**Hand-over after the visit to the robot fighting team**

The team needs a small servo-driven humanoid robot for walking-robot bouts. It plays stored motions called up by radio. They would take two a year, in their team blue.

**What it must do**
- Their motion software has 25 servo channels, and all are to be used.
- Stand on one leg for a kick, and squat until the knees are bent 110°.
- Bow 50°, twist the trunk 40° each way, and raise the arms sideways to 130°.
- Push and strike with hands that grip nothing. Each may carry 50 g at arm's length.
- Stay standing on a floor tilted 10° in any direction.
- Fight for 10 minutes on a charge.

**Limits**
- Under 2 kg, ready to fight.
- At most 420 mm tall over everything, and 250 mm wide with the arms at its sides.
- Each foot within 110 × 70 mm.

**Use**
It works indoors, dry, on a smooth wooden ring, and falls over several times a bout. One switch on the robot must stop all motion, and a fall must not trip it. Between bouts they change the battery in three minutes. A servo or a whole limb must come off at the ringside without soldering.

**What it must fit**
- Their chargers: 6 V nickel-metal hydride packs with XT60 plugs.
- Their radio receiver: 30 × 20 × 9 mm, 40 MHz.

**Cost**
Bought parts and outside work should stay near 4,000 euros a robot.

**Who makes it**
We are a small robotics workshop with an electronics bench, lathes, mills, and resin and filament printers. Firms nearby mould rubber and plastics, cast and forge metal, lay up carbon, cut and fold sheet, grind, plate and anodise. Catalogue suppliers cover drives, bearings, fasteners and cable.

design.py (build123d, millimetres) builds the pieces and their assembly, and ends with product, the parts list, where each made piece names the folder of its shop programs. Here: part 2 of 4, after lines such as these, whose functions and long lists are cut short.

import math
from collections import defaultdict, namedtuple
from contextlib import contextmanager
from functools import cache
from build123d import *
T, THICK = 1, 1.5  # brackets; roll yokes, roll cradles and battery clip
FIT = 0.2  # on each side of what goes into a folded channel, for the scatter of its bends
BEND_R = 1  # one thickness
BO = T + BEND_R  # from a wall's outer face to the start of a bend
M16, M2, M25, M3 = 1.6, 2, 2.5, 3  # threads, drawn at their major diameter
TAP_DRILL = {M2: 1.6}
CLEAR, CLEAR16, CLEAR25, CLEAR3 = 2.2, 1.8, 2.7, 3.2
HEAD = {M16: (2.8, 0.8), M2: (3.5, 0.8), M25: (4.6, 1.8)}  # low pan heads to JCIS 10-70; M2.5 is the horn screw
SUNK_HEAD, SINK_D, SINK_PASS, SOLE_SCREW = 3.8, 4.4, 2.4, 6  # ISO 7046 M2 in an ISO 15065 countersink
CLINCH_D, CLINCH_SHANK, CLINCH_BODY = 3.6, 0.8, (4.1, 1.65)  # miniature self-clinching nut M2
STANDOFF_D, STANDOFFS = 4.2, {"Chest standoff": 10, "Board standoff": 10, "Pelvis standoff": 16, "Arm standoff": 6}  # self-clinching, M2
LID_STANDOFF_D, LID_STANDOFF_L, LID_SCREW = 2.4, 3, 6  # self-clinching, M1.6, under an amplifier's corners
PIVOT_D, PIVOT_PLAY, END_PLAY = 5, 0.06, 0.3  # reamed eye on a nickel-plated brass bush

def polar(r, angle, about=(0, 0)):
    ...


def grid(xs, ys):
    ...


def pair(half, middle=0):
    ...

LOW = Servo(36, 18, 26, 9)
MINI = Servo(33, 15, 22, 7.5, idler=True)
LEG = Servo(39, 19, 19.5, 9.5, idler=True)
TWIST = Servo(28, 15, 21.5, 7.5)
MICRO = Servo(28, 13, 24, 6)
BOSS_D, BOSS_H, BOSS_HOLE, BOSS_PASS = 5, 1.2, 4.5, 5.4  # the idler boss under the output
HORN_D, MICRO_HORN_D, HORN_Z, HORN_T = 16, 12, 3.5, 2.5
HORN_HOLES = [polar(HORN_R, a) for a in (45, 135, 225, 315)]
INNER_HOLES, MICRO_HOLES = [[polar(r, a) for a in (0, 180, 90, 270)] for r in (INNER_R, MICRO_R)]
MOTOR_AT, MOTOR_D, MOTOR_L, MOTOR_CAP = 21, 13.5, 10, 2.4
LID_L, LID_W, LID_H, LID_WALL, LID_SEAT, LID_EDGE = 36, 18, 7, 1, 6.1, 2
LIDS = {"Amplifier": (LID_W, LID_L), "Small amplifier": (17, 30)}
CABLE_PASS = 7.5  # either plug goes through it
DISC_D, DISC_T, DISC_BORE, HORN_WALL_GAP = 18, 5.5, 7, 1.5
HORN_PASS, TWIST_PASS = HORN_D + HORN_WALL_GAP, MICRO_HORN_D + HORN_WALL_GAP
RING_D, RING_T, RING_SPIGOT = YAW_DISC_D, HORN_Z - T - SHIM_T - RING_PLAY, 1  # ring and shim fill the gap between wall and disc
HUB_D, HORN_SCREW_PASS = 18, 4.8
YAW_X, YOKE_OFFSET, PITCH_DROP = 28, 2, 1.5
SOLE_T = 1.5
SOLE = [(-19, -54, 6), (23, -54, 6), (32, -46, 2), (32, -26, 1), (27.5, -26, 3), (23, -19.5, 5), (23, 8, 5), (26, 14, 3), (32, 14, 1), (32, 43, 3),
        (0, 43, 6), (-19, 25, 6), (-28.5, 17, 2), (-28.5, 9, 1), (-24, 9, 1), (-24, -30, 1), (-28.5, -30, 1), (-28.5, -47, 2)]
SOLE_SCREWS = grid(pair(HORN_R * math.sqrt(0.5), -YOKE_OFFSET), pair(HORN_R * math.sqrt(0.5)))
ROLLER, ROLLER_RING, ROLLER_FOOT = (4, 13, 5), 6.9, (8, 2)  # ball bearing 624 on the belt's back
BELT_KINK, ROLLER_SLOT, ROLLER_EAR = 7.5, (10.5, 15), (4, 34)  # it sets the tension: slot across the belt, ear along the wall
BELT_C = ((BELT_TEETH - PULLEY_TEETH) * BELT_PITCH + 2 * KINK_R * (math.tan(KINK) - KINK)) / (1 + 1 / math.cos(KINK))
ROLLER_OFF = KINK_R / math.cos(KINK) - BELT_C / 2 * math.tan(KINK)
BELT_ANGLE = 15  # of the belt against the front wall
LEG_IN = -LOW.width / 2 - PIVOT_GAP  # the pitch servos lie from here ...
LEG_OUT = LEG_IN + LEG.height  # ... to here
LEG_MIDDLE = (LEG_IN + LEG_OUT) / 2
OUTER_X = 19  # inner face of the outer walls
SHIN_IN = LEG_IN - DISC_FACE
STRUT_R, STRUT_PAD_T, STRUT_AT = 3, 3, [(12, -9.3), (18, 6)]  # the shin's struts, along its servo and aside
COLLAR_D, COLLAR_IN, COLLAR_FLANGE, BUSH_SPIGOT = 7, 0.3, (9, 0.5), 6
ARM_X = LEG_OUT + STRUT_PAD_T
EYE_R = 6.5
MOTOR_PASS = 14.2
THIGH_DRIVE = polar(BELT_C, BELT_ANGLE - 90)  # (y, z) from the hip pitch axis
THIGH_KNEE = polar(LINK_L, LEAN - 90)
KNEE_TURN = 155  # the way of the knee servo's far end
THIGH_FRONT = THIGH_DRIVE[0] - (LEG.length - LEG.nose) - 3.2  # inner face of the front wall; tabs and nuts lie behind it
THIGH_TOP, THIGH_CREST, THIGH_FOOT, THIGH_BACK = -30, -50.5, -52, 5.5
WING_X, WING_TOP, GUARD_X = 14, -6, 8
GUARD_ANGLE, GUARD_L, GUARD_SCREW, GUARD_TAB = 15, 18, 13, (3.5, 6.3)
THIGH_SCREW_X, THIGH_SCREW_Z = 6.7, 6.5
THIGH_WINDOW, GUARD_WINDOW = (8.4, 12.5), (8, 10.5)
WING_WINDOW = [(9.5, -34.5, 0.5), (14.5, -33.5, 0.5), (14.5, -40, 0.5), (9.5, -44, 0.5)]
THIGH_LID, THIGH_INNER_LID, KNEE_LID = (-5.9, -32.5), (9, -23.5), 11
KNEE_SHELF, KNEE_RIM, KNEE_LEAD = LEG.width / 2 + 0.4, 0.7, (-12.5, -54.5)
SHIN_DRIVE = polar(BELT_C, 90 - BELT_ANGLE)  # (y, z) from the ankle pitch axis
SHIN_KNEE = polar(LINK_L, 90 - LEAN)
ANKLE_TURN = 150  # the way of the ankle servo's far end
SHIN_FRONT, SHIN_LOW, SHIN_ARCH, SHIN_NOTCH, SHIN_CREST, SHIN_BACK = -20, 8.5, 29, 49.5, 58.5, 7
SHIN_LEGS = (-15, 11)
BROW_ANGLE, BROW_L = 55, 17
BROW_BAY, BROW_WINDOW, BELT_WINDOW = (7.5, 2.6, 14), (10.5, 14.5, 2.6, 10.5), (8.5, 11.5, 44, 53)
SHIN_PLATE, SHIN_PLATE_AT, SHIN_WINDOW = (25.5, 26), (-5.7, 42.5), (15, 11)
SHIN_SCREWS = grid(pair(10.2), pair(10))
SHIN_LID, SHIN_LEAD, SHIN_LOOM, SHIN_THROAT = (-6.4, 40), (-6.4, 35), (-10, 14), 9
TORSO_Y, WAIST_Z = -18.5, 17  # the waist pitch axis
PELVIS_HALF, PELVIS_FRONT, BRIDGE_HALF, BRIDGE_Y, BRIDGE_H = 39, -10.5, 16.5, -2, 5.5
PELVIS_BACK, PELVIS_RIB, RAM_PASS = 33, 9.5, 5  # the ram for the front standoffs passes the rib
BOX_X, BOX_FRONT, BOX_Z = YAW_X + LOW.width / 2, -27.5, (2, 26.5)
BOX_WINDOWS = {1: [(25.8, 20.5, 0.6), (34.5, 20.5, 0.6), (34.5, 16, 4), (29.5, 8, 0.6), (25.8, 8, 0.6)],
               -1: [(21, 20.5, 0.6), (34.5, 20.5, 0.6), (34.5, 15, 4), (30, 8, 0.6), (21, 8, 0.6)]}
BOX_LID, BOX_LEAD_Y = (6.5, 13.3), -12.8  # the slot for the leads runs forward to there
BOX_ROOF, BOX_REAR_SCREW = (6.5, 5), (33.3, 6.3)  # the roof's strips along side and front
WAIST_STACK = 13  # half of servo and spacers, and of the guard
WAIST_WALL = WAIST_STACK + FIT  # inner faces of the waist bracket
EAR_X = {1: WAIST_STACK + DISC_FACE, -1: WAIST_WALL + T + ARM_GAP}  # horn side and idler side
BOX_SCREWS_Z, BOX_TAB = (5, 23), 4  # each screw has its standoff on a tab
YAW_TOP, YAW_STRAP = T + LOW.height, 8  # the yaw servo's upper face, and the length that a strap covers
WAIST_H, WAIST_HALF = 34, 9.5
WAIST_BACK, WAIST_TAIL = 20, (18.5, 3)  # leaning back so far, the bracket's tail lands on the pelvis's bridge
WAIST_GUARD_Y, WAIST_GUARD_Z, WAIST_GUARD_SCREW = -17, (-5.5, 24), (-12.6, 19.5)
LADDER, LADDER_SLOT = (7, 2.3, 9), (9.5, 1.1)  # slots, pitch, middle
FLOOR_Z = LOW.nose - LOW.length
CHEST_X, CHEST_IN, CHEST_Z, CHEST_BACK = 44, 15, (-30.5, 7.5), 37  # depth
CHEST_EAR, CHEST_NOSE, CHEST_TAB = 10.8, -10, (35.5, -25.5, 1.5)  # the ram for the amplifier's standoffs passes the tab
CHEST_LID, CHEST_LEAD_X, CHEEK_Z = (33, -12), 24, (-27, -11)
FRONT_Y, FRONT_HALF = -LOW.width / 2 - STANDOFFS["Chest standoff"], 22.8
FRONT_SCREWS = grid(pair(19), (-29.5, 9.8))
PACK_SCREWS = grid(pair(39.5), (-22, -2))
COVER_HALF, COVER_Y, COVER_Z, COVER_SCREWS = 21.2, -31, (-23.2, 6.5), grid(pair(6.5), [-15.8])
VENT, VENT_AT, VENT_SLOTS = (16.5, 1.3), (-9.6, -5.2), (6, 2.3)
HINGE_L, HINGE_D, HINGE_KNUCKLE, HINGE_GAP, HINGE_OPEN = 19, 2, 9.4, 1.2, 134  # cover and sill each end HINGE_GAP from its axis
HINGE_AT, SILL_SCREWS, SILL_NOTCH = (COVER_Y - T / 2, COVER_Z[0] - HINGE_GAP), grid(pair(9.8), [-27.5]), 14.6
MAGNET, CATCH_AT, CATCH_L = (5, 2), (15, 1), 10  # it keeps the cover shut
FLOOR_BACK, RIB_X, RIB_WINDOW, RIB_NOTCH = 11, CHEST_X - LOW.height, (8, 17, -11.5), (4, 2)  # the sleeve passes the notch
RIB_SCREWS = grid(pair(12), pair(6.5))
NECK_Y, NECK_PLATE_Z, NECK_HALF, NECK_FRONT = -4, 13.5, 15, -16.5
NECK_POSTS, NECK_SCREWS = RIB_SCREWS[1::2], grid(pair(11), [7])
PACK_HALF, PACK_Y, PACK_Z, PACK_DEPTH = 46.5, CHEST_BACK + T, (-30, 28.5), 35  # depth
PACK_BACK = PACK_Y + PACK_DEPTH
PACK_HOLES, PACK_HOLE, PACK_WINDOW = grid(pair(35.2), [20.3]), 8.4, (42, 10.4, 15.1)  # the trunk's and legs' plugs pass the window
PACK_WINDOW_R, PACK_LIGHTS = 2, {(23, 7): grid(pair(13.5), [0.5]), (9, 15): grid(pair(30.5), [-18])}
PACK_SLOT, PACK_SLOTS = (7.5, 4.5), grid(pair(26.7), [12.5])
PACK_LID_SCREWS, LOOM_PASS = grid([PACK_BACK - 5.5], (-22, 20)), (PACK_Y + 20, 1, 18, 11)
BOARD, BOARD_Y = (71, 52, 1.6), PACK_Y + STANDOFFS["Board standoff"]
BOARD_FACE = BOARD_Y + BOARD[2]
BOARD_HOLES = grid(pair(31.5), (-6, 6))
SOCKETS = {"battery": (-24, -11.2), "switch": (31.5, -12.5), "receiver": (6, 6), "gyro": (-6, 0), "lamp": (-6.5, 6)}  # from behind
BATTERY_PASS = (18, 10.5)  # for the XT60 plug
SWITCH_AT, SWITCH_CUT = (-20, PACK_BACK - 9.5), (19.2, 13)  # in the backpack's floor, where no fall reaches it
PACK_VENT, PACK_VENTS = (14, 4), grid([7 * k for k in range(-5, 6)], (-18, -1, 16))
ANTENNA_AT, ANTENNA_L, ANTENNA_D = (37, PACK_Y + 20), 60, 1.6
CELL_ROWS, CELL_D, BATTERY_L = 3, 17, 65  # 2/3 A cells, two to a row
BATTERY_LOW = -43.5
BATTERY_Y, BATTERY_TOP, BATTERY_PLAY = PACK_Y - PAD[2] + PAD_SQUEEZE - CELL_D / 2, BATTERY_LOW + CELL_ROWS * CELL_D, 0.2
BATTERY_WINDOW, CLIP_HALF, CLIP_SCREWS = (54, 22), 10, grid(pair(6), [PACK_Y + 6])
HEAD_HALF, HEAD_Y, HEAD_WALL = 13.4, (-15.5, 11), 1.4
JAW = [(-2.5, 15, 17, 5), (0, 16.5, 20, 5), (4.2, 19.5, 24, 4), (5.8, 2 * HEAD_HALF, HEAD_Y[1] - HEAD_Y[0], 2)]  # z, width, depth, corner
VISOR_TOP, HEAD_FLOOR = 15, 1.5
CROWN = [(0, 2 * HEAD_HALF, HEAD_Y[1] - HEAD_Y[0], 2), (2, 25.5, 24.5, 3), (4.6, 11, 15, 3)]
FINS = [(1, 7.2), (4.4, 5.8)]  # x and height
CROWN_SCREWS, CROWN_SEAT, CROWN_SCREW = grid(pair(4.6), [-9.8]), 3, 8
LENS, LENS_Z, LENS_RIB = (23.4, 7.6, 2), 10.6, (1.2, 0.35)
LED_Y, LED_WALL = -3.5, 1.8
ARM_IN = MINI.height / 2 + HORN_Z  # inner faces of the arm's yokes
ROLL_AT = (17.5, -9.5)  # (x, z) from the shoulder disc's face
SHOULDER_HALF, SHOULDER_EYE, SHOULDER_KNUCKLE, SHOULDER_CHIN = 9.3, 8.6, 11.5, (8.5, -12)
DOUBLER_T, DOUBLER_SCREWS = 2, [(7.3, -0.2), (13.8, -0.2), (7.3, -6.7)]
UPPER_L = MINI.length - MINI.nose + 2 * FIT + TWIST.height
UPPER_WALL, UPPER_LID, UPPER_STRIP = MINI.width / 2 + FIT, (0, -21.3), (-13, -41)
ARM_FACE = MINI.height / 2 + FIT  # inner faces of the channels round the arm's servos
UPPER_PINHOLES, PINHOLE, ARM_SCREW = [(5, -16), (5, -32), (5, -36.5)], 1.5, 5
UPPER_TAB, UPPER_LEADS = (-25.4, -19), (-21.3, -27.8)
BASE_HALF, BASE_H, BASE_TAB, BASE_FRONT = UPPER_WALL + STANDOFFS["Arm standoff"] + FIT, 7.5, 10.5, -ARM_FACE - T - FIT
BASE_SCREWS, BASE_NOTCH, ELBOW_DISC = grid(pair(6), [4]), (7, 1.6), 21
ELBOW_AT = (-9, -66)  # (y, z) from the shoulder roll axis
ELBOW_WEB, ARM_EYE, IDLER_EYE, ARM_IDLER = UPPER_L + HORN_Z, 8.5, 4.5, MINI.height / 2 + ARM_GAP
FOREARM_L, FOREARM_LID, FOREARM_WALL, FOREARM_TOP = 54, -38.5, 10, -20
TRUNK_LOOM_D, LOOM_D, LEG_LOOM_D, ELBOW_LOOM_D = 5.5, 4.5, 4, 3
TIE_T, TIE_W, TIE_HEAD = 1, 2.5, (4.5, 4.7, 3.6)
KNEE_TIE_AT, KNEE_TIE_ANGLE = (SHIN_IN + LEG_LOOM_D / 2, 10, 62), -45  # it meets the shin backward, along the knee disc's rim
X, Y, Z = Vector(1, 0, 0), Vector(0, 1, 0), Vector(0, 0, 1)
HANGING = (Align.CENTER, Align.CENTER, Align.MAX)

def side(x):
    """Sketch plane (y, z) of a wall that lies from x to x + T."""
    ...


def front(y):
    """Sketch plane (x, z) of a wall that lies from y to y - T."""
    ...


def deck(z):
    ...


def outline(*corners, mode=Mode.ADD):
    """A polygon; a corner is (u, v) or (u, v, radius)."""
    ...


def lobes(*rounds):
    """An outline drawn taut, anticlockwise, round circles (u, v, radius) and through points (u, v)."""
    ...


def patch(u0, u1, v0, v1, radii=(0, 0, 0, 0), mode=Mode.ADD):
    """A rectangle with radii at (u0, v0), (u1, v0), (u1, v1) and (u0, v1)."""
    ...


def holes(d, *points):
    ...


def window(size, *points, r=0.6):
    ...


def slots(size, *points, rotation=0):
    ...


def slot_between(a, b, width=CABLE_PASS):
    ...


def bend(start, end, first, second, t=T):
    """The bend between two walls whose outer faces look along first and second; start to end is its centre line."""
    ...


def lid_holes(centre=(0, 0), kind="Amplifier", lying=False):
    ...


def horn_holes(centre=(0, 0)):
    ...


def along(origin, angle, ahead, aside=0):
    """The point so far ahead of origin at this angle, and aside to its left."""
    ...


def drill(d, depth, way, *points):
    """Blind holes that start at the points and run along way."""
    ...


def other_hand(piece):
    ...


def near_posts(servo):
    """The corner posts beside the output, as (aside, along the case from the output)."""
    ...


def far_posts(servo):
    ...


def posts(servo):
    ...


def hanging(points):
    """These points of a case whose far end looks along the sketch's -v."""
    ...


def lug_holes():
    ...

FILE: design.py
@cache
def make_sole_left():
    with BuildPart() as sole:
        with BuildSketch():
            outline(*SOLE)
        extrude(amount=SOLE_T)
        with Locations(*[Plane((x, y, 0), z_dir=-Z).location for x, y in SOLE_SCREWS]):
            CounterSinkHole(SINK_PASS / 2, SINK_D / 2, counter_sink_angle=90)
    return sole.part


def make_sole_right():
    return other_hand(make_sole_left())


def roller(up, off=ROLLER_OFF):
    """The point (y, z) so far behind the middle of a belt that runs up (1) or down (-1) from its joint."""
    return along((0, 0), up * (90 - BELT_ANGLE), BELT_C / 2, -up * off)


def roller_ear(up):
    lobes(*[(3, up * ROLLER_EAR[0]), (*roller(up, ROLLER_SLOT[1]), ROLLER_FOOT[0] / 2 + 0.5), (3, up * ROLLER_EAR[1])][::up])
    slots((ROLLER_SLOT[1] - ROLLER_SLOT[0] + CLEAR, CLEAR), roller(up, sum(ROLLER_SLOT) / 2), rotation=-up * BELT_ANGLE)


def hip_drive(ahead, aside=0):
    """A thigh point (y, z) along the hip pitch servo; aside is downward."""
    return along(THIGH_DRIVE, 180, ahead, aside)


def knee(ahead, aside=0):
    """A thigh point (y, z) along the knee servo; aside is toward its lid."""
    return along(THIGH_KNEE, KNEE_TURN, ahead, aside)


def guard(down, behind=0):
    """A thigh point (y, z) down the knee guard and behind its inner face."""
    return along((THIGH_FRONT + BEND_R, THIGH_CREST), GUARD_ANGLE - 90, down, behind - BEND_R)


def ankle(ahead, aside=0):
    """A shin point (y, z) along the ankle servo; aside is downward."""
    return along(SHIN_DRIVE, ANKLE_TURN, ahead, aside)


def across(angle):
    """The unit vector at this angle in a link's (y, z) plane."""
    return Vector(0, *polar(1, angle))


def on_servo(place, points):
    """The points (aside, ahead) of a leg servo in its link; place is hip_drive, knee or ankle."""
    return [place(ahead, aside) for aside, ahead in points]


GUARD_OUT = across(GUARD_ANGLE + 180)
THIGH_FRONT_SCREWS = {inward: grid([LEG_MIDDLE - inward * THIGH_SCREW_X], pair(THIGH_SCREW_Z, THIGH_DRIVE[1])) for inward in (1, -1)}
THIGH_TAB = pair(LEG.width / 2, THIGH_DRIVE[1])
THIGH_INNER_SCREWS = on_servo(hip_drive, posts(LEG)) + on_servo(knee, far_posts(LEG))
THIGH_STRUTS, KNEE_PLATE_SCREWS = on_servo(hip_drive, far_posts(LEG)), on_servo(knee, posts(LEG))
SHIN_SPACERS, PAD_SCREWS, SHIN_STRUTS = on_servo(ankle, posts(LEG)), on_servo(ankle, far_posts(LEG)), [ankle(*p) for p in STRUT_AT]
KNEE_LID_X = LEG_OUT - BEND_R - LID_W / 2


def guard_plane(behind=0):
    """Sketch plane (x, up) of the knee guard, or of the tabs behind it."""
    return Plane((0, *guard(0, behind)), x_dir=X, z_dir=GUARD_OUT)


def guard_screw(inward):
    return (LEG_MIDDLE - inward * THIGH_SCREW_X, -GUARD_SCREW)


def thigh_tabs(wall, inward):
    """The sketches of the tabs that a side plate turns behind front wall and knee guard; wall is the plate's inner face."""
    span = (wall + inward * BEND_R, wall + inward * GUARD_TAB[1])
    with BuildSketch(front(THIGH_FRONT + T)) as upper:
        patch(*span, *THIGH_TAB, (0, 1, 1, 0))
        holes(CLINCH_D, *THIGH_FRONT_SCREWS[inward])
    with BuildSketch(guard_plane(T)) as lower:
        patch(*span, *pair(GUARD_TAB[0], -GUARD_SCREW), (0, 1, 1, 0))
        holes(CLINCH_D, guard_screw(inward))
    return [upper.sketch, lower.sketch]


def thigh_tab_bends(wall, inward):
    bend(*[(wall + inward * BEND_R, THIGH_FRONT + BO, z) for z in THIGH_TAB], -inward * X, -Y)
    bend(*[(wall + inward * BEND_R, *guard(down, BO)) for down in pair(GUARD_TAB[0], GUARD_SCREW)], -inward * X, GUARD_OUT)


@cache
def make_thigh_frame_left():
    edge, inner = OUTER_X - BEND_R, LEG_IN - T
    with BuildPart() as frame:
        with BuildSketch(front(THIGH_FRONT)):
            outline((inner, THIGH_CREST), (GUARD_X, THIGH_CREST), (GUARD_X, THIGH_CREST + 1.5), (GUARD_X + T, THIGH_CREST + 1.5), (GUARD_X + T, THIGH_FOOT),
                    (edge, THIGH_FOOT), (edge, WING_TOP), (WING_X, WING_TOP, 1), (WING_X, THIGH_TOP + 3, 2), (WING_X - 3, THIGH_TOP, 2),
                    (inner, THIGH_TOP, 1.5))
            window(THIGH_WINDOW, (LEG_MIDDLE, THIGH_DRIVE[1]))
            outline(*WING_WINDOW, mode=Mode.SUBTRACT)
            holes(CLEAR, *THIGH_FRONT_SCREWS[1], *THIGH_FRONT_SCREWS[-1])
        extrude(amount=T)
        with BuildSketch(side(OUTER_X)):
            lobes((0, 0, EYE_R), (THIGH_FRONT + BEND_R, WING_TOP), (THIGH_FRONT + BEND_R, THIGH_FOOT), (THIGH_BACK - 2, THIGH_FOOT + 2, 2),
                  (*THIGH_DRIVE, EYE_R))
            roller_ear(-1)
            holes(COLLAR_D, (0, 0), THIGH_DRIVE)  # the wall holds both pulleys apart
            holes(CLEAR, *THIGH_STRUTS)
            holes(LID_STANDOFF_D, *lid_holes(THIGH_LID))
            holes(CABLE_PASS, THIGH_LID)
        extrude(amount=T)
        bend((edge, THIGH_FRONT + BEND_R, WING_TOP), (edge, THIGH_FRONT + BEND_R, THIGH_FOOT), -Y, X)
        with BuildSketch(guard_plane()):
            patch(inner, GUARD_X, -GUARD_L, 0, (1.5, 1.5, 0, 0))
            window(GUARD_WINDOW, (LEG_MIDDLE, -GUARD_L / 2 + 0.5))
            holes(CLEAR, guard_screw(1), guard_screw(-1))
        extrude(amount=T)
        bend((inner, THIGH_FRONT + BEND_R, THIGH_CREST), (GUARD_X, THIGH_FRONT + BEND_R, THIGH_CREST), -Y, GUARD_OUT)
    return frame.part


def make_thigh_frame_right():
    return other_hand(make_thigh_frame_left())


@cache
def make_thigh_plate_left():
    half, back, (bottom, top) = LEG.width / 2, THIGH_DRIVE[0] + LEG.nose, THIGH_TAB
    with BuildPart() as plate:
        with BuildSketch(side(LEG_IN - T)):
            lobes((0, 0, EYE_R), (THIGH_FRONT + BO, top), (THIGH_FRONT + BO, bottom), guard(3, BO), guard(GUARD_L, BO), knee(LEG.length - LEG.nose, half),
                  knee(HORN_PASS / 2, half), knee(HORN_PASS / 2, -half), (back - 2, bottom + 2, 2), (back - 2, top - 2, 2),
                  (*lid_holes(THIGH_INNER_LID)[-1], LID_EDGE + 1))
            holes(PIVOT_D, (0, 0))
            holes(MOTOR_PASS, hip_drive(MOTOR_AT))
            holes(BOSS_PASS, THIGH_DRIVE)
            holes(CLEAR, *THIGH_INNER_SCREWS)
            holes(LID_STANDOFF_D, *lid_holes(THIGH_INNER_LID))
            holes(CABLE_PASS, THIGH_INNER_LID)
        extrude(amount=T)
        for tab in thigh_tabs(LEG_IN, 1):
            extrude(tab, T)
        thigh_tab_bends(LEG_IN, 1)
    return plate.part


def make_thigh_plate_right():
    return other_hand(make_thigh_plate_left())


def knee_lid_plane():
    """Sketch plane (x, along the servo) of the shelf that carries the knee's amplifier."""
    return Plane((0, *knee(KNEE_LID, KNEE_SHELF)), x_dir=X, z_dir=across(KNEE_TURN + 90))


@cache
def make_knee_plate_left():
    half, (bottom, top), fold = LEG.width / 2, THIGH_TAB, KNEE_SHELF - BEND_R
    near, far = pair(LID_L / 2 + KNEE_RIM, KNEE_LID)
    rim = THIGH_DRIVE[0] - HORN_D / 2 - 1
    with BuildPart() as plate:
        with BuildSketch(side(LEG_OUT)):
            outline((THIGH_FRONT + BO, top), (THIGH_FRONT + BO, bottom), guard(3, BO), guard(GUARD_L, BO), knee(far + 1, fold), knee(-LEG.nose - 1, fold),
                    (*knee(-LEG.nose - 1, -half - 0.5), 2), (*knee(half, -half - 0.5), 4), (rim, bottom, 4), (rim, top, 2))
            holes(BOSS_PASS, THIGH_KNEE)
            holes(MOTOR_PASS, knee(MOTOR_AT))
            holes(CLEAR, *KNEE_PLATE_SCREWS, *THIGH_STRUTS)
            holes(CABLE_PASS, KNEE_LEAD)
        extrude(amount=T)
        for tab in thigh_tabs(LEG_OUT, -1):
            extrude(tab, T)
        thigh_tab_bends(LEG_OUT, -1)
        with BuildSketch(knee_lid_plane()):
            patch(KNEE_LID_X - LID_W / 2 - KNEE_RIM, LEG_OUT - BEND_R, *pair(LID_L / 2 + KNEE_RIM), (1.5, 0, 0, 1.5))
            holes(CABLE_PASS, (KNEE_LID_X, 0))
            holes(LID_STANDOFF_D, *lid_holes((KNEE_LID_X, 0)))
        extrude(amount=T)
        bend((LEG_OUT - BEND_R, *knee(near, fold)), (LEG_OUT - BEND_R, *knee(far, fold)), X, across(KNEE_TURN + 90))
    return plate.part


def make_knee_plate_right():
    return other_hand(make_knee_plate_left())


def shin_screws():
    return [(SHIN_PLATE_AT[0] + u, SHIN_PLATE_AT[1] + v) for u, v in SHIN_SCREWS]


@cache
def make_shin_wall_left():
    """The shin's inner side; its tab lies behind the frame's front wall."""
    inner, fold, edge = SHIN_IN + BEND_R, SHIN_FRONT + BO, LEG_IN - 0.2
    (notch, _), (_, upper) = shin_screws()[:2]
    back, high = SHIN_SPACERS[::2]
    with BuildPart() as wall:
        with BuildSketch(side(SHIN_IN - T)):
            lobes((0, 0, EYE_R), (*back, 4), (*SHIN_KNEE, DISC_D / 2), (*high, STRUT_R), (fold, SHIN_NOTCH), (fold, SHIN_LOW))
            holes(PIVOT_D, (0, 0))
            holes(MOTOR_PASS, ankle(MOTOR_AT))
            slots((2 * MOTOR_PASS, SHIN_THROAT), ankle(MOTOR_AT + MOTOR_PASS), rotation=ANKLE_TURN)
            holes(CLEAR, *SHIN_SPACERS, *horn_holes(SHIN_KNEE))
            slots((16, 7), (0, SHIN_ARCH - 3), rotation=90)
            with Locations(Location(KNEE_TIE_AT[1:], KNEE_TIE_ANGLE)):
                window((TIE_W + 0.8, TIE_T + 0.4), *grid([0], pair((LEG_LOOM_D + TIE_T) / 2)), r=0.3)
        extrude(amount=T)
        with BuildSketch(front(SHIN_FRONT + T)):
            outline((inner, SHIN_LOW), (SHIN_LEGS[0], SHIN_LOW, 1), (SHIN_LEGS[0], SHIN_ARCH, 1), (edge, SHIN_ARCH, 1), (edge, upper + 3, 1),
                    (notch - 3, upper + 3, 1), (notch - 3, SHIN_NOTCH, 0.5), (inner, SHIN_NOTCH))
            holes(CLINCH_D, *shin_screws()[:2])
        extrude(amount=T)
        bend((inner, fold, SHIN_LOW), (inner, fold, SHIN_NOTCH), -Y, -X)
    return wall.part


def make_shin_wall_right():
    return other_hand(make_shin_wall_left())


@cache
def make_shin_frame_left():
    inner, outer, fold = SHIN_IN + BEND_R, OUTER_X - BEND_R, SHIN_FRONT + BEND_R
    brow_out, notch, bay = across(180 - BROW_ANGLE), shin_screws()[0][0] - 3, LEG_IN - T
    bay_x, bay_low, bay_high = BROW_BAY
    with BuildPart() as frame:
        with BuildSketch(front(SHIN_FRONT)):
            outline((notch, SHIN_ARCH, 0.5), (SHIN_LEGS[1], SHIN_ARCH, 1.5), (SHIN_LEGS[1], SHIN_LOW, 1), (outer, SHIN_LOW), (outer, SHIN_CREST),
                    (bay, SHIN_CREST), (bay, SHIN_CREST - BO), (notch, SHIN_CREST - BO, 0.5))
            patch(*BELT_WINDOW, (0.8,) * 4, Mode.SUBTRACT)
            holes(CLEAR, *shin_screws()[:2])
            holes(CLINCH_D, *shin_screws()[2:])
        extrude(amount=T)
        with BuildSketch(side(OUTER_X)):
            lobes((0, 0, EYE_R), (*SHIN_DRIVE, EYE_R), (SHIN_BACK - 2, SHIN_CREST - 0.5, 2), (fold + 4, SHIN_CREST + 1.5), (fold, SHIN_CREST - BO),
                  (fold, SHIN_LOW))
            roller_ear(1)
            holes(COLLAR_D, (0, 0), SHIN_DRIVE)
            holes(CLEAR, *SHIN_STRUTS)
            holes(LID_STANDOFF_D, *lid_holes(SHIN_LID))
            holes(CABLE_PASS, SHIN_LEAD, SHIN_LOOM)
        extrude(amount=T)
        bend((outer, fold, SHIN_LOW), (outer, fold, SHIN_CREST - BO), -Y, X)
        with BuildSketch(Plane(Vector(0, fold, SHIN_CREST) + brow_out * BEND_R, x_dir=X, z_dir=brow_out)):
            outline((bay, 0), (outer, 0), (outer, BROW_L - 5.5, 1), (ARM_X - 0.5, BROW_L, 1), (inner, BROW_L, 1), (inner, bay_high, 1), (bay_x, bay_high, 0.8),
                    (bay_x, bay_low, 0.8), (bay, bay_low, 0.8))
            patch(*BROW_WINDOW, (0.8,) * 4, Mode.SUBTRACT)
        extrude(amount=T)
        bend((bay, fold, SHIN_CREST), (outer, fold, SHIN_CREST), -Y, brow_out)
    return frame.part


def make_shin_frame_right():
    return other_hand(make_shin_frame_left())


def make_shin_plate():
    with BuildPart() as plate:
        with BuildSketch():
            RectangleRounded(*SHIN_PLATE, 1.5)
            window(SHIN_WINDOW, (0, 0), r=1)
            holes(CLEAR, *SHIN_SCREWS)
        extrude(amount=T)
    return plate.part


def make_strut_pad():  # on the ankle servo's two upper posts
    with BuildPart() as pad:
        with BuildSketch(side(0)):
            lobes(*[(*p, STRUT_R) for p in (*PAD_SCREWS, *SHIN_STRUTS[::-1])])
            holes(CLEAR, *PAD_SCREWS)
            holes(M2, *SHIN_STRUTS)
        extrude(amount=STRUT_PAD_T / 2, both=True)
    return pad.part


def make_knee_arm():
    with BuildPart() as arm:
        with BuildSketch(side(-T / 2)):
            lobes((*SHIN_KNEE, EYE_R - 1.5), *[(*p, STRUT_R) for p in (*PAD_SCREWS, *SHIN_STRUTS[::-1])])
            holes(PIVOT_D, SHIN_KNEE)
            holes(CLEAR, *PAD_SCREWS, *SHIN_STRUTS)
        extrude(amount=T)
    return arm.part


# ================================================================ pelvis and waist
def yaw_screws(points, s=1):
    return [(s * YAW_X + aside, ahead) for aside, ahead in points]


BOX_TAB_Y = BOX_FRONT + STANDOFFS["Pelvis standoff"]  # the tabs' rear face


def make_pelvis_plate():
    gap, near, far = BRIDGE_HALF + T, BRIDGE_Y + BO, PELVIS_BACK - BO
    half = [(BRIDGE_HALF, near), (BRIDGE_HALF, near + 0.5), (gap, near + 0.5), (gap, PELVIS_FRONT, 6), (PELVIS_HALF, PELVIS_FRONT, 6),
            (PELVIS_HALF, far)]
    with BuildPart() as plate:
        with BuildSketch():
            outline(*half, *[(-c[0], *c[1:]) for c in reversed(half)])
            holes(HORN_PASS, *grid(pair(YAW_X), [0]))
            holes(CLEAR, *yaw_screws(far_posts(LOW)), *yaw_screws(far_posts(LOW), -1))
            slots((26, 18), (0, (near + far) / 2))
        extrude(amount=T)
        with BuildSketch(front(BRIDGE_Y + T)):
            patch(*pair(BRIDGE_HALF), BO, BRIDGE_H, (0, 0, 1, 1))
        with BuildSketch(front(PELVIS_BACK)):
            patch(*pair(PELVIS_HALF), BO, PELVIS_RIB, (0, 0, 1, 1))
            for x in pair(YAW_X):
                slot_between((x, BOX_SCREWS_Z[0] + 0.2), (x, PELVIS_RIB), RAM_PASS)
            holes(CLEAR, *grid(pair(BOX_REAR_SCREW[0]), BOX_REAR_SCREW[1:]))
        extrude(amount=T)
        for y, out, wide in ((near, -Y, BRIDGE_HALF), (far, Y, PELVIS_HALF)):
            bend((-wide, y, BO), (wide, y, BO), -Z, out)
        for x in pair(YAW_X):
            with BuildSketch(front(BOX_TAB_Y)):
                patch(*pair(BOX_TAB, x), BO, BOX_SCREWS_Z[0] + BOX_TAB, (0, 0, 2, 2))
                holes(STANDOFF_D, (x, BOX_SCREWS_Z[0]))
            extrude(amount=T)
            bend(*[(end, PELVIS_FRONT, BO) for end in pair(BOX_TAB, x)], -Z, -Y)
    return plate.part


def make_yaw_strap():  # from the yaw axis, on its servo's two near posts
    fold = YAW_TOP - BEND_R
    with BuildPart() as strap:
        with BuildSketch(deck(YAW_TOP)):
            patch(*pair(LOW.width / 2 - 0.2), PELVIS_FRONT, PELVIS_FRONT + YAW_STRAP, (1.5,) * 4)
            holes(CLEAR, *near_posts(LOW))
        extrude(amount=T)
        with BuildSketch(front(BOX_TAB_Y)):
            patch(*pair(BOX_TAB), BOX_SCREWS_Z[1] - BOX_TAB, fold, (2, 2, 0, 0))
            holes(STANDOFF_D, (0, BOX_SCREWS_Z[1]))
        extrude(amount=T)
        bend(*[(end, PELVIS_FRONT, fold) for end in pair(BOX_TAB)], Z, -Y)
    return strap.part

def pelvis_box(s):
    """Drawn for the left; the horn side (s = 1) leaves room for the waist's disc, the other carries its bush.
    Nothing of it stands over the back of the yaw servo, where the pack swings down."""
    (low, high), fold, ear, axis = BOX_Z, BOX_FRONT + BEND_R, EAR_X[s], (TORSO_Y, WAIST_Z)
    back, eaves, edge, strap = PELVIS_BACK - T - BO, YAW_TOP - BEND_R, BOX_X - BEND_R, BOX_TAB_Y - T - 0.5
    tab, nose = (low + 0.5, PELVIS_RIB + 0.5), fold + 0.5
    with BuildPart() as box:
        with BuildSketch(front(BOX_FRONT)):
            patch(ear + BO, edge, low, high)
            outline(*BOX_WINDOWS[s], mode=Mode.SUBTRACT)
            holes(CLEAR, *grid([YAW_X], BOX_SCREWS_Z))
        extrude(amount=T)
        with BuildSketch(side(BOX_X)):
            outline((fold, low), (back - 2, low), (back, tab[0]), (back, tab[1]), (back - 5, eaves - 2, 3), (strap, eaves), (nose, eaves), (nose, high),
                    (fold, high))
            holes(LID_STANDOFF_D, *lid_holes(BOX_LID, lying=True))
            slot_between((BOX_LEAD_Y, BOX_LID[1]), BOX_LID)
            holes(CLEAR3, *(horn_holes(axis)[:3] if s > 0 else [axis]))  # for the driver
        extrude(amount=T)
        with BuildSketch(side(ear)):
            outline((fold, low), (fold + 3, low), (TORSO_Y + EYE_R, WAIST_Z - 8, 2), (TORSO_Y + EYE_R, high, 3), (fold, high))
            holes(*((CLEAR, *horn_holes(axis)) if s > 0 else (PIVOT_D, axis)))
        extrude(amount=T)
        with BuildSketch(deck(YAW_TOP)):
            inner, corner = ear + BO + 1, (edge - BOX_ROOF[0], nose + BOX_ROOF[1])
            outline((edge, nose), (edge, strap), (corner[0], strap, 1), (*corner, 1), (inner, corner[1], 1), (inner, nose, 1))
        with BuildSketch(front(PELVIS_BACK - T)):  # inside the pelvis plate's rib
            patch(BOX_REAR_SCREW[0] - 3, edge, *tab, (1.5, 0, 0, 1.5))
            holes(CLINCH_D, BOX_REAR_SCREW)
        extrude(amount=T)
        bend((edge, nose, eaves), (edge, strap, eaves), X, Z)
        bend(*[(edge, back, z) for z in tab], X, Y)
        bend((edge, fold, low), (edge, fold, high), -Y, X)
        bend((ear + BO, fold, low), (ear + BO, fold, high), -Y, -X)
    return box.part


def make_pelvis_box_left():
    return pelvis_box(1)


def make_pelvis_box_right():
    return other_hand(pelvis_box(-1))


WAIST_SCREWS = {1: far_posts(LEG), -1: posts(LEG)[:3]}


def make_waist_bracket():
    wall, top, (ear_y, ear_z) = WAIST_WALL, WAIST_H - BO, WAIST_GUARD_SCREW
    lean, drop = math.radians(WAIST_BACK), WAIST_Z - BRIDGE_H
    tail = [((drop - LEG.nose * math.cos(lean)) / math.sin(lean), -LEG.nose), (*along((0, 0), WAIST_BACK, WAIST_TAIL[0], -drop), 0.5),
            (*along((0, 0), WAIST_BACK, WAIST_TAIL[0], WAIST_TAIL[1] - drop), 1), (WAIST_HALF, 3, 3)]
    with BuildPart() as bracket:
        with BuildSketch(deck(WAIST_H - T)):
            patch(BEND_R - wall, wall - BEND_R, -WAIST_HALF, WAIST_HALF)
            holes(CLEAR, *HORN_HOLES)
        extrude(amount=T)
        for s, bottom in ((1, HORN_D / 2 + 1), (-1, -LEG.nose)):
            with BuildSketch(side(wall if s > 0 else -wall - T)):
                outline((-WAIST_HALF, top), (ear_y - 3, ear_z + 5, 1.5), (ear_y - 3, ear_z - 3, 1.5), (-WAIST_HALF, ear_z - 7.5), (-WAIST_HALF, bottom, 2),
                        *([(WAIST_HALF, bottom, 2)] if s > 0 else tail), (WAIST_HALF, top))
                holes(CLEAR, WAIST_GUARD_SCREW, *WAIST_SCREWS[s])
                if s < 0:  # the motor slides in from behind
                    holes(CLINCH_D, (0, 0))
                    slots((2 * MOTOR_PASS, MOTOR_PASS), (MOTOR_PASS / 2, MOTOR_AT))
            extrude(amount=T)
            bend((s * (wall - BEND_R), -WAIST_HALF, top), (s * (wall - BEND_R), WAIST_HALF, top), Z, s * X)
    return bracket.part


def make_waist_guard():
    wall, (low, high), fold, mid = WAIST_STACK, WAIST_GUARD_Z, WAIST_GUARD_Y + BEND_R, LADDER[2]
    edge, ears = wall - BO, pair(4.5, WAIST_GUARD_SCREW[1])
    half = [(4, low + 4.5, 2.5), (7.5, low, 0.8), (edge, low, 0.8), (edge, mid - 4.5), (7.8, mid - 4.5, 2), (7.8, ears[0] - 1, 2), (edge, ears[0] - 1),
            (edge, high), (8, high, 0.8), (4.5, high - 4.5, 2.5)]
    with BuildPart() as cover:
        with BuildSketch(front(WAIST_GUARD_Y)):
            outline(*half, *[(-c[0], *c[1:]) for c in reversed(half)])
            with Locations((0, mid)):
                with GridLocations(0, LADDER[1], 1, LADDER[0]):
                    SlotOverall(*LADDER_SLOT, mode=Mode.SUBTRACT)
        extrude(amount=T)
        with BuildSketch(side(wall - T), side(-wall)):
            patch(fold, -LEG.width / 2 - 0.3, *ears)
            holes(CLINCH_D, WAIST_GUARD_SCREW)
        extrude(amount=T)
        for s in (1, -1):
            bend((s * edge, fold, ears[0]), (s * edge, fold, ears[1]), -Y, s * X)
    return cover.part


# ================================================================ chest and backpack
CHEST_WALL = -LOW.width / 2  # inner face of the chest's front wall


@cache
def make_chest_side_left():
    (low, high), edge, near, far = CHEST_Z, CHEST_X - BEND_R, CHEST_WALL + BEND_R, CHEST_BACK - BO
    (x, under), (_, over) = FRONT_SCREWS[2:]
    with BuildPart() as chest:
        with BuildSketch(side(CHEST_X)):
            outline((near, low), (far, low), (far, high), (CHEST_EAR + 2, high, 2), (CHEST_EAR - 2, CHEST_EAR, 3), (CHEST_NOSE, CHEST_EAR, 4),
                    (CHEST_NOSE, 1.5 - CHEST_EAR, 0.5),
                    (near + 0.5, 1.5 - CHEST_EAR), (near + 0.5, -CHEST_EAR), (near, -CHEST_EAR))
            holes(HORN_PASS, (0, 0))
            holes(CLEAR, *hanging(far_posts(LOW)))
            window((17, 28), (22, (low + high) / 2), r=5)
        extrude(amount=T)
        with BuildSketch(front(CHEST_WALL)):
            outline((CHEST_IN, under - 3.5, 2), (x + 4, under - 3.5, 2), (x + 5, low, 1), (edge, low), (edge, -CHEST_EAR), (edge - 0.5, -CHEST_EAR),
                    (edge - 0.5, high), (x + 5, high, 1), (x + 4, over + 3.5, 2), (CHEST_IN, over + 3.5, 2))
            holes(STANDOFF_D, (x, under), (x, over))
            holes(LID_STANDOFF_D, *lid_holes(CHEST_LID))
            slot_between((CHEST_LEAD_X, CHEST_LID[1]), CHEST_LID)
        extrude(amount=T)
        with BuildSketch(front(CHEST_BACK)):
            patch(CHEST_TAB[0], edge, *CHEST_TAB[1:], (1.5, 0, 0, 1.5))
            holes(CLINCH_D, *PACK_SCREWS[2:])
        extrude(amount=T)
        bend((edge, near, low), (edge, near, -CHEST_EAR), X, -Y)
        bend(*[(edge, far, z) for z in CHEST_TAB[1:]], X, Y)
    return chest.part


def make_chest_side_right():
    return other_hand(make_chest_side_left())


def make_chest_cheek():  # doubles the side wall under the shoulder's ring
    with BuildPart() as cheek:
        with BuildSketch(side(CHEST_X + T)):
            patch(*pair(LOW.width / 2), *CHEEK_Z, (1.5,) * 4)
            window((12, 8), (0, CHEEK_Z[1] - 6.5), r=2)
            holes(CLEAR, *hanging(far_posts(LOW)))
        extrude(amount=THICK)
    return cheek.part


def make_chest_rib():
    """It stands on the floor's underside and carries a shoulder servo by its four posts."""
    half, fold, toe = LOW.width / 2, RIB_X - BO, RIB_SCREWS[-1][0] - 2.7
    with BuildPart() as rib:
        with BuildSketch(side(RIB_X - T)):
            patch(-half, half, FLOOR_Z, LOW.nose, (0, 0, 2, 2))
            patch(*pair(RIB_NOTCH[0]), RIB_NOTCH[1], LOW.nose, (3, 3, 0, 0), Mode.SUBTRACT)
            window(RIB_WINDOW, (0, RIB_WINDOW[2]), r=3)
            holes(CLEAR, *hanging(posts(LOW)))
        extrude(amount=T)
        with BuildSketch(deck(FLOOR_Z - 2 * T)):
            patch(toe, fold, -half, half, (1, 0, 0, 1))
            holes(RING_D + 1, (0, 0))
            holes(CLEAR, *RIB_SCREWS[2:])
        extrude(amount=T)
        bend((fold, -half, FLOOR_Z), (fold, half, FLOOR_Z), X, -Z)
    return rib.part


def make_chest_floor():
    half, tongue = RIB_X - BO, LOW.width / 2 + 0.5
    corners = [(tongue, LOW.nose - LOW.length - 0.5, 2), (tongue, CHEST_WALL - 1.5, 1), (CHEST_IN - 0.5, CHEST_WALL - 1.5, 0.5), (CHEST_IN - 0.5, CHEST_WALL + 0.4),
               (half, CHEST_WALL + 0.4, 0.5), (half, FLOOR_BACK, 2)]
    with BuildPart() as floor:
        with BuildSketch(deck(FLOOR_Z - T)):
            outline(*corners, *[(-c[0], *c[1:]) for c in reversed(corners)])
            holes(HORN_PASS, (0, 0))
            holes(CLEAR, *hanging(far_posts(LOW)), *NECK_POSTS)
            holes(CLINCH_D, *RIB_SCREWS[::2])
        extrude(amount=T)
    return floor.part


def make_chest_front():
    """An arch over the waist servo; the legs' wires swing under it."""
    (x, under), (_, over), arch = *FRONT_SCREWS[2:], FLOOR_Z + LOW.height + 0.5
    half = [(LOW.width / 2 + 1, arch, 0.5), (x - 2.8, arch - 7, 3), (x - 2.8, under - 3.2, 2.5), (FRONT_HALF, under - 3.2, 3), (FRONT_HALF, over + 3, 2.5),
            (x - 4, over + 3, 3), (x - 9, over - 3, 3)]
    with BuildPart() as plate:
        with BuildSketch():
            outline(*half, *[(-c[0], *c[1:]) for c in reversed(half)])
            holes(CLEAR, *FRONT_SCREWS)
            holes(STANDOFF_D, CATCH_AT)
        extrude(amount=T)
    return plate.part


def make_chest_sill():
    """It carries the cover's hinge; its horns follow the cover's corners."""
    (x, under), low, corner = FRONT_SCREWS[2], COVER_Z[0] - 0.5, COVER_HALF - BO
    half = [(x - 5.5, under - 1, 2), (x - 2.5, under - 3.2, 2), (FRONT_HALF, under - 3.2, 3), (FRONT_HALF, low + 2.2, 0.5), (corner, low + 2.2, 0.5),
            (corner - 2.2, low), (SILL_NOTCH, low, 0.5), (SILL_NOTCH, HINGE_AT[1] - HINGE_GAP, 0.5)]
    with BuildPart() as sill:
        with BuildSketch():
            outline(*half, *[(-c[0], *c[1:]) for c in reversed(half)])
            holes(CLEAR, *FRONT_SCREWS[::2])
            holes(CLEAR16, *SILL_SCREWS)
        extrude(amount=T)
    return sill.part


def make_chest_cover():
    (low, high), edge, fold, back = COVER_Z, COVER_HALF - BO, COVER_Y + BEND_R, FRONT_Y - T - 2 * FIT
    with BuildPart() as cover:
        with BuildSketch(front(COVER_Y)):
            outline((-edge, low + 2.5), (2.5 - edge, low), (edge - 2.5, low), (edge, low + 2.5), (edge, high - BO), (-edge, high - BO))
            with Locations(VENT_AT):
                with GridLocations(0, VENT_SLOTS[1], 1, VENT_SLOTS[0]):
                    RectangleRounded(*VENT, 0.5, mode=Mode.SUBTRACT)
            holes(CLEAR, *COVER_SCREWS)
        extrude(amount=T)
        with BuildSketch(deck(high - T)):
            patch(0.5 - edge, edge - 0.5, fold, back)
        extrude(amount=T)
        bend((0.5 - edge, fold, high - BO), (edge - 0.5, fold, high - BO), -Y, Z)
        with BuildSketch(side(COVER_HALF - T), side(-COVER_HALF)):
            patch(fold, back, low + 2.5, high - BO - 0.5)
        extrude(amount=T)
        for s in (1, -1):
            bend((s * edge, fold, low + 2.5), (s * edge, fold, high - BO - 0.5), -Y, s * X)
    return cover.part


def neck_lug_holes():
    return [(0, NECK_Y - y) for _, y in lug_holes()]


def make_neck_plate():
    far, fold = PACK_Y - BO, NECK_PLATE_Z - BEND_R
    with BuildPart() as plate:
        with BuildSketch(deck(NECK_PLATE_Z)):
            patch(-NECK_HALF, NECK_HALF, NECK_FRONT, far, (2, 2, 0, 0))
            window((MICRO.width + 0.5, MICRO.length + 0.5), (0, NECK_Y + MICRO.length / 2 - MICRO.nose), r=0.5)
            window((20, 7), (0, far - 7), r=2)
            holes(CLINCH_D, *neck_lug_holes())
            holes(CLEAR, *NECK_POSTS)
        extrude(amount=T)
        with BuildSketch(front(PACK_Y)):  # takes a knock on the head into the backpack
            patch(-NECK_HALF, NECK_HALF, NECK_SCREWS[0][1] - 3.2, fold, (1.5, 1.5, 0, 0))
            holes(CLINCH_D, *NECK_SCREWS)
        extrude(amount=T)
        bend((-NECK_HALF, far, fold), (NECK_HALF, far, fold), Z, Y)
    return plate.part


def make_backpack():
    (low, high), edge, fold = PACK_Z, PACK_HALF - BO, PACK_Y + BO
    with BuildPart() as pack:
        with BuildSketch(front(PACK_Y + T)):
            patch(-edge, edge, low + BO, high - BO)
            holes(PACK_HOLE, *PACK_HOLES)
            window(PACK_WINDOW, (0, PACK_WINDOW[2]), r=PACK_WINDOW_R)
            for size, points in PACK_LIGHTS.items():
                window(size, *points, r=2)
            window(PACK_SLOT, *PACK_SLOTS, r=1)
            holes(CLEAR, *PACK_SCREWS, *NECK_SCREWS)
            holes(STANDOFF_D, *BOARD_HOLES)
        extrude(amount=T)
        with BuildSketch(deck(high - T)):
            patch(0.5 - edge, edge - 0.5, fold, PACK_BACK)
            holes(CLEAR3, ANTENNA_AT)
        with BuildSketch(deck(low)):
            patch(0.5 - edge, edge - 0.5, fold, PACK_BACK)
            window(SWITCH_CUT, SWITCH_AT, r=0.2)
            window(BATTERY_PASS, (-SOCKETS["battery"][0], BOARD_FACE + BATTERY_PASS[1] / 2 - 1), r=1.5)
            holes(CLINCH_D, *CLIP_SCREWS)
        extrude(amount=T)
        for z, out in ((high - BO, Z), (low + BO, -Z)):
            bend((0.5 - edge, fold, z), (edge - 0.5, fold, z), -Y, out)
        with BuildSketch(side(PACK_HALF - T), side(-PACK_HALF)):
            outline((fold, low + BO + 0.5), (fold + 2, low), (PACK_BACK, low, 1), (PACK_BACK, high, 1), (fold + 2, high), (fold, high - BO - 0.5))
            holes(CLEAR, *PACK_LID_SCREWS)
            slots(LOOM_PASS[2:], LOOM_PASS[:2], rotation=90)
        extrude(amount=T)
        for s in (1, -1):
            bend((s * edge, fold, low + BO + 0.5), (s * edge, fold, high - BO - 0.5), -Y, s * X)
    return pack.part


def make_backpack_lid():
    low, high, half = PACK_Z[0] + T + 0.5, PACK_Z[1] - T - 0.5, PACK_HALF - T - FIT
    with BuildPart() as lid:
        with BuildSketch(front(PACK_BACK)):
            patch(BO - half, half - BO, low, high)
            slots(PACK_VENT, *PACK_VENTS, rotation=90)
        extrude(amount=T)
        with BuildSketch(side(half - T), side(-half)):
            patch(PACK_BACK - 8.4, PACK_BACK - BO, low, high, (2, 0, 0, 2))
            holes(CLINCH_D, *PACK_LID_SCREWS)
        extrude(amount=T)
        for s in (1, -1):
            bend((s * (half - BO), PACK_BACK - BO, low), (s * (half - BO), PACK_BACK - BO, high), Y, s * X)
    return lid.part


def make_battery_tray():
    """A hat section under the backpack's four screws."""
    face, half, low, high = BATTERY_Y - CELL_D / 2, BATTERY_L / 2 + BATTERY_PLAY, PACK_Z[0] + T, BATTERY_TOP + BATTERY_PLAY - BEND_R
    near, far = face + BEND_R, CHEST_BACK - BEND_R
    with BuildPart() as tray:
        with BuildSketch(front(face)):
            patch(BEND_R - half, half - BEND_R, low, high)
            window(BATTERY_WINDOW, (0, (low + high) / 2), r=4)
        extrude(amount=T)
        with BuildSketch(deck(high + BEND_R)):
            patch(*pair(BATTERY_WINDOW[0] / 2), near, BATTERY_Y + 2, (0, 0, 1.5, 1.5))
        with BuildSketch(side(half), side(-half - T)):
            patch(near, far, low, high)
            window((8, BATTERY_WINDOW[1]), ((near + far) / 2, (low + high) / 2), r=3)
        with BuildSketch(front(PACK_Y)):
            for s in (1, -1):
                patch(s * (half + BO), s * (CHEST_X - BEND_R), low, high, (0, 1.5, 1.5, 0))
            holes(CLEAR, *PACK_SCREWS)
        extrude(amount=T)
        bend(*[(x, near, high) for x in pair(BATTERY_WINDOW[0] / 2)], -Y, Z)
        for s in (1, -1):
            bend((s * (half - BEND_R), near, low), (s * (half - BEND_R), near, high), -Y, s * X)
            bend((s * (half + BO), far, low), (s * (half + BO), far, high), -s * X, Y)
    return tray.part


def make_battery_clip():  # under the pack's lowest cell
    upper, lower = (PACK_Y + 2 * THICK, PACK_Z[0] - 2 * THICK), (PACK_Y - THICK, BATTERY_LOW + THICK)  # the bends' centres
    with BuildPart() as clip:
        with BuildSketch(deck(PACK_Z[0] - THICK)):
            patch(*pair(CLIP_HALF), upper[0], CLIP_SCREWS[0][1] + 3.5, (0, 0, 2, 2))
            holes(CLEAR, *CLIP_SCREWS)
        with BuildSketch(front(PACK_Y + THICK)):
            patch(*pair(CLIP_HALF), lower[1], upper[1])
        with BuildSketch(deck(BATTERY_LOW - THICK)):
            patch(*pair(CLIP_HALF), BATTERY_Y - 3, lower[0], (2, 2, 0, 0))
        extrude(amount=THICK)
        bend((-CLIP_HALF, *upper), (CLIP_HALF, *upper), Z, -Y, THICK)
        bend((-CLIP_HALF, *lower), (CLIP_HALF, *lower), Y, -Z, THICK)
    return clip.part


def make_controller_board():
    with BuildPart() as board:
        with BuildSketch():
            Rectangle(*BOARD[:2])
            holes(CLEAR, *BOARD_HOLES)
        extrude(amount=BOARD[2])
    return board.part


# ================================================================ head
HEAD_MIDDLE = sum(HEAD_Y) / 2
LENS_Y = HEAD_Y[0] + 1  # the lens's face


def head_rings(rows, wall=0):
    """Rounded rectangles (z, width, depth, corner); the narrow ones draw back to the neck's axis."""
    rings = []
    for z, width, depth, corner in rows:
        with BuildSketch(deck(z)) as ring:
            with Locations((0, HEAD_MIDDLE * (depth / (HEAD_Y[1] - HEAD_Y[0])) ** 2)):
                RectangleRounded(width - 2 * wall, depth - 2 * wall, max(corner - wall, 0.5))
        rings.append(ring.sketch)
    return rings


def make_head_shell():
    cheek = (VISOR_TOP, *JAW[-1][1:])
    room = [(HEAD_FLOOR, *JAW[1][1:]), (JAW[2][0] + 1.2, *JAW[2][1:]), (JAW[3][0] + 1.2, *JAW[3][1:]), cheek]
    lens_low = LENS_Z - LENS[1] / 2
    with BuildPart() as head:
        loft(head_rings([*JAW, cheek]), ruled=True)
        loft(head_rings(room, HEAD_WALL), ruled=True, mode=Mode.SUBTRACT)
        with BuildSketch(deck(JAW[3][0])):  # the lamp's wall and the crown's bosses
            patch(0.5 - HEAD_HALF, HEAD_HALF - 0.5, LED_Y - 1 - LED_WALL, LED_Y - 1)
            for x, y in CROWN_SCREWS:
                patch(x - 2.1, x + 2.1, y - 2.3, LED_Y - 2)
        extrude(amount=VISOR_TOP - JAW[3][0])
        with BuildSketch(deck(lens_low)):  # the lens slides down into this slot
            patch(*pair(LENS[0] / 2 + 0.2), LENS_Y - 0.1, LENS_Y + LENS[2] + 0.3)
        extrude(amount=VISOR_TOP, mode=Mode.SUBTRACT)
        with BuildSketch(front(LENS_Y)):
            patch(*pair(LENS[0] / 2 - 0.8), lens_low + 0.4, VISOR_TOP)
        extrude(amount=2, mode=Mode.SUBTRACT)
        drill(5.1, LED_WALL, -Y, (0, LED_Y - 1, LENS_Z))
        drill(4, 2 * HEAD_WALL, -Y, (5, HEAD_Y[1] + 0.5, LENS_Z))  # for the lamp's leads
        drill(MICRO_HORN_D + 0.4, HORN_Z, -Z, (0, 0, 0))
        drill(HORN_SCREW_PASS + 0.2, HEAD_FLOOR, Z, (0, 0, 0))
        drill(CLEAR, HEAD_FLOOR, Z, *[(x, y, 0) for x, y in MICRO_HOLES[:2]])
        drill(TAP_DRILL[M2], VISOR_TOP - JAW[3][0], -Z, *[(x, y, VISOR_TOP) for x, y in CROWN_SCREWS])
    return head.part


def make_head_crown():
    with BuildPart() as crown:
        loft(head_rings(CROWN), ruled=True)
        for x, high in FINS:
            with BuildSketch(side(x - 0.45), side(-x - 0.45)):
                outline((-6, 1), (7, 1), (5, high, 1), (-3, high, 1))
            extrude(amount=0.9)
        drill(CLEAR, CROWN_SEAT, Z, *[(x, y, 0) for x, y in CROWN_SCREWS])
        drill(HEAD[M2][0] + 0.5, 3, Z, *[(x, y, CROWN_SEAT) for x, y in CROWN_SCREWS])
    return crown.part


def lens_grooves():
    count = int(LENS[0] / LENS_RIB[0]) - 1
    return [(k - (count - 1) / 2) * LENS_RIB[0] for k in range(count)]


def make_lens():
    with BuildPart() as lens:
        Box(*LENS, align=HANGING)
        with BuildSketch(Plane.XZ):
            for x in lens_grooves():
                outline((x - LENS_RIB[1], 0), (x, -LENS_RIB[1]), (x + LENS_RIB[1], 0))
        extrude(amount=LENS[1], both=True, mode=Mode.SUBTRACT)
    return lens.part


# ================================================================ arms
@cache
def make_shoulder_yoke_left():
    """From the disc's face; the bush is in front and the horn behind."""
    half = SHOULDER_HALF
    with BuildPart() as yoke:
        with BuildSketch(side(0)):
            patch(BEND_R - ARM_IN, ARM_IN - BEND_R, -half, half)
            holes(CLEAR, *HORN_HOLES)
        extrude(amount=T)
        for s in (1, -1):
            with BuildSketch(front(-ARM_IN if s < 0 else ARM_IN + T)):
                lobes((BO, half), (BO, -half), SHOULDER_CHIN, (*ROLL_AT, SHOULDER_EYE), (SHOULDER_KNUCKLE - 1, half - 2, 2))
                holes(PIVOT_D, ROLL_AT)
                holes(CLEAR, *(DOUBLER_SCREWS if s < 0 else horn_holes(ROLL_AT)))
            extrude(amount=T)
            bend((BO, s * (ARM_IN - BEND_R), -half), (BO, s * (ARM_IN - BEND_R), half), -X, s * Y)
    return yoke.part


def make_shoulder_yoke_right():
    return other_hand(make_shoulder_yoke_left())


def make_shoulder_doubler():  # stiffens the bush's eye
    with BuildPart() as doubler:
        with BuildSketch():
            inner, outer, lower = DOUBLER_SCREWS
            lobes((*inner, 3), (*lower, 3), (*ROLL_AT, EYE_R - 1), (*outer, 3))
            holes(PIVOT_D, ROLL_AT)
            holes(M2, *DOUBLER_SCREWS)
        extrude(amount=DOUBLER_T / 2, both=True)
    return doubler.part


@cache
def make_upper_arm_half_left():
    """Each upper arm has one half of each hand; they lie round the roll servo's far posts, and the twist servo between them."""
    wall, face, (top, bottom), post = UPPER_WALL, -ARM_FACE, UPPER_STRIP, hanging(far_posts(MINI))[1]
    edge, fold = wall - BEND_R, face + BEND_R
    with BuildPart() as half:
        with BuildSketch(side(wall)):
            patch(fold, -fold, -UPPER_L, MINI.nose, (0, 0, 4, 4))
            holes(STANDOFF_D, *[(y, z - UPPER_L) for y, z in BASE_SCREWS])
            holes(LID_STANDOFF_D, *lid_holes(UPPER_LID))
            slot_between(*grid([0], UPPER_LEADS))
        extrude(amount=T)
        with BuildSketch(front(face)):
            outline((edge, top), (3.2, top, 1), (2, top - 5.5, 1), (0.3, top - 12, 0.5), (0.3, bottom + 11.5, 0.5), (2.2, bottom + 9.5, 1),
                    (2.2, bottom + 2, 0.5), (3.6, bottom), (edge, bottom))
            holes(CLEAR, post)
            holes(PINHOLE, *UPPER_PINHOLES)
        with BuildSketch(front(T - face)):
            patch(1.5, edge, *UPPER_TAB, (1, 0, 0, 1))
            holes(CLEAR, post)
        extrude(amount=T)
        bend((edge, fold, top), (edge, fold, bottom), X, -Y)
        bend(*[(edge, -fold, z) for z in UPPER_TAB], X, Y)
    return half.part


def make_upper_arm_half_right():
    return other_hand(make_upper_arm_half_left())


def make_arm_base():
    edge, half, fold = BASE_HALF - BEND_R, DISC_D / 2, BASE_FRONT + BEND_R
    with BuildPart() as base:  # its plate's top is z = 0, and the walls rise from there
        with BuildSketch(deck(-T)):
            corners = [(BASE_TAB, fold), (BASE_TAB, -half), (edge, -half), (edge, half + 1), (TWIST.width / 2, half + 5, 3),
                       (TWIST.width / 2, TWIST.length - TWIST.nose, 2)]
            outline(*corners, *[(-c[0], *c[1:]) for c in reversed(corners)])
            holes(TWIST_PASS, (0, 0))
            holes(CLEAR, *far_posts(TWIST))
        extrude(amount=T)
        with BuildSketch(front(BASE_FRONT)):
            outline((-BASE_TAB, BEND_R), (BASE_TAB, BEND_R), (BASE_TAB, BASE_H - 3.5, 1), (BASE_TAB - 2, BASE_H - 1.5, 1), (2 - BASE_TAB, BASE_H - 1.5, 1),
                    (-BASE_TAB, BASE_H - 3.5, 1))
        extrude(amount=T)
        bend((-BASE_TAB, fold, BEND_R), (BASE_TAB, fold, BEND_R), -Z, -Y)
        with BuildSketch(side(BASE_HALF), side(-BASE_HALF - T)):
            patch(-half, half + 1, BEND_R, BASE_H - T, (0, 0, 1.5, 1.5))
            patch(*pair(BASE_NOTCH[0] / 2), BASE_NOTCH[1], BASE_H, (1.5, 1.5, 0, 0), Mode.SUBTRACT)
            holes(CLEAR, *BASE_SCREWS)
        extrude(amount=T)
        for s in (1, -1):
            bend((s * edge, -half, BEND_R), (s * edge, half + 1, BEND_R), -Z, s * X)
    return base.part


@cache
def make_elbow_yoke_left():
    """From the shoulder roll axis; the horn is outside and the bush inside."""
    half, fold, inner, outer = DISC_D / 2, -ELBOW_WEB - BO, BEND_R - ARM_IDLER, ARM_IN - BEND_R
    with BuildPart() as yoke:
        with BuildSketch(deck(-ELBOW_WEB - T)):
            patch(inner, outer, -half, half)
            Circle(ELBOW_DISC / 2)
            holes(HORN_SCREW_PASS, (0, 0))
            holes(CLEAR, *MICRO_HOLES)
        extrude(amount=T)
        with BuildSketch(side(ARM_IN)):
            lobes((-half, fold), (*ELBOW_AT, ARM_EYE), (half, fold - 2), (half, fold))
            holes(HORN_SCREW_PASS, ELBOW_AT)
            holes(CLEAR, *horn_holes(ELBOW_AT))
        with BuildSketch(side(-ARM_IDLER - T)):
            lobes((-half, fold), (*ELBOW_AT, IDLER_EYE), (half, fold - 2), (half, fold))
            holes(PIVOT_D, ELBOW_AT)
        extrude(amount=T)
        for x, out in ((inner, -X), (outer, X)):
            bend((x, -half, fold), (x, half, fold), Z, out)
    return yoke.part


def make_elbow_yoke_right():
    return other_hand(make_elbow_yoke_left())


FOREARM_SCREWS = hanging(far_posts(MINI)) + [(aside, ahead - FOREARM_L) for aside, ahead in far_posts(MINI)]


def make_forearm_frame():
    wall, face = ARM_FACE, -MINI.width / 2
    edge, fold, low, high = wall - BEND_R, face + BEND_R, FOREARM_LID - LIDS["Small amplifier"][1] / 2 - 0.7, FOREARM_TOP
    with BuildPart() as frame:
        with BuildSketch(front(face)):
            patch(-edge, edge, low, high, (1, 1, 0, 0))
            slot_between((0, -FOREARM_L / 2), (0, FOREARM_LID))
            holes(LID_STANDOFF_D, *lid_holes((0, FOREARM_LID), "Small amplifier"))
        extrude(amount=T)
        with BuildSketch(side(wall), side(-wall - T)):
            patch(fold, -face, FOREARM_WALL - FOREARM_L, high, (0, 2, 2, 0))
            holes(CLEAR, *FOREARM_SCREWS)
        extrude(amount=T)
        for s in (1, -1):
            bend((s * edge, fold, high), (s * edge, fold, FOREARM_WALL - FOREARM_L), -Y, s * X)
    return frame.part
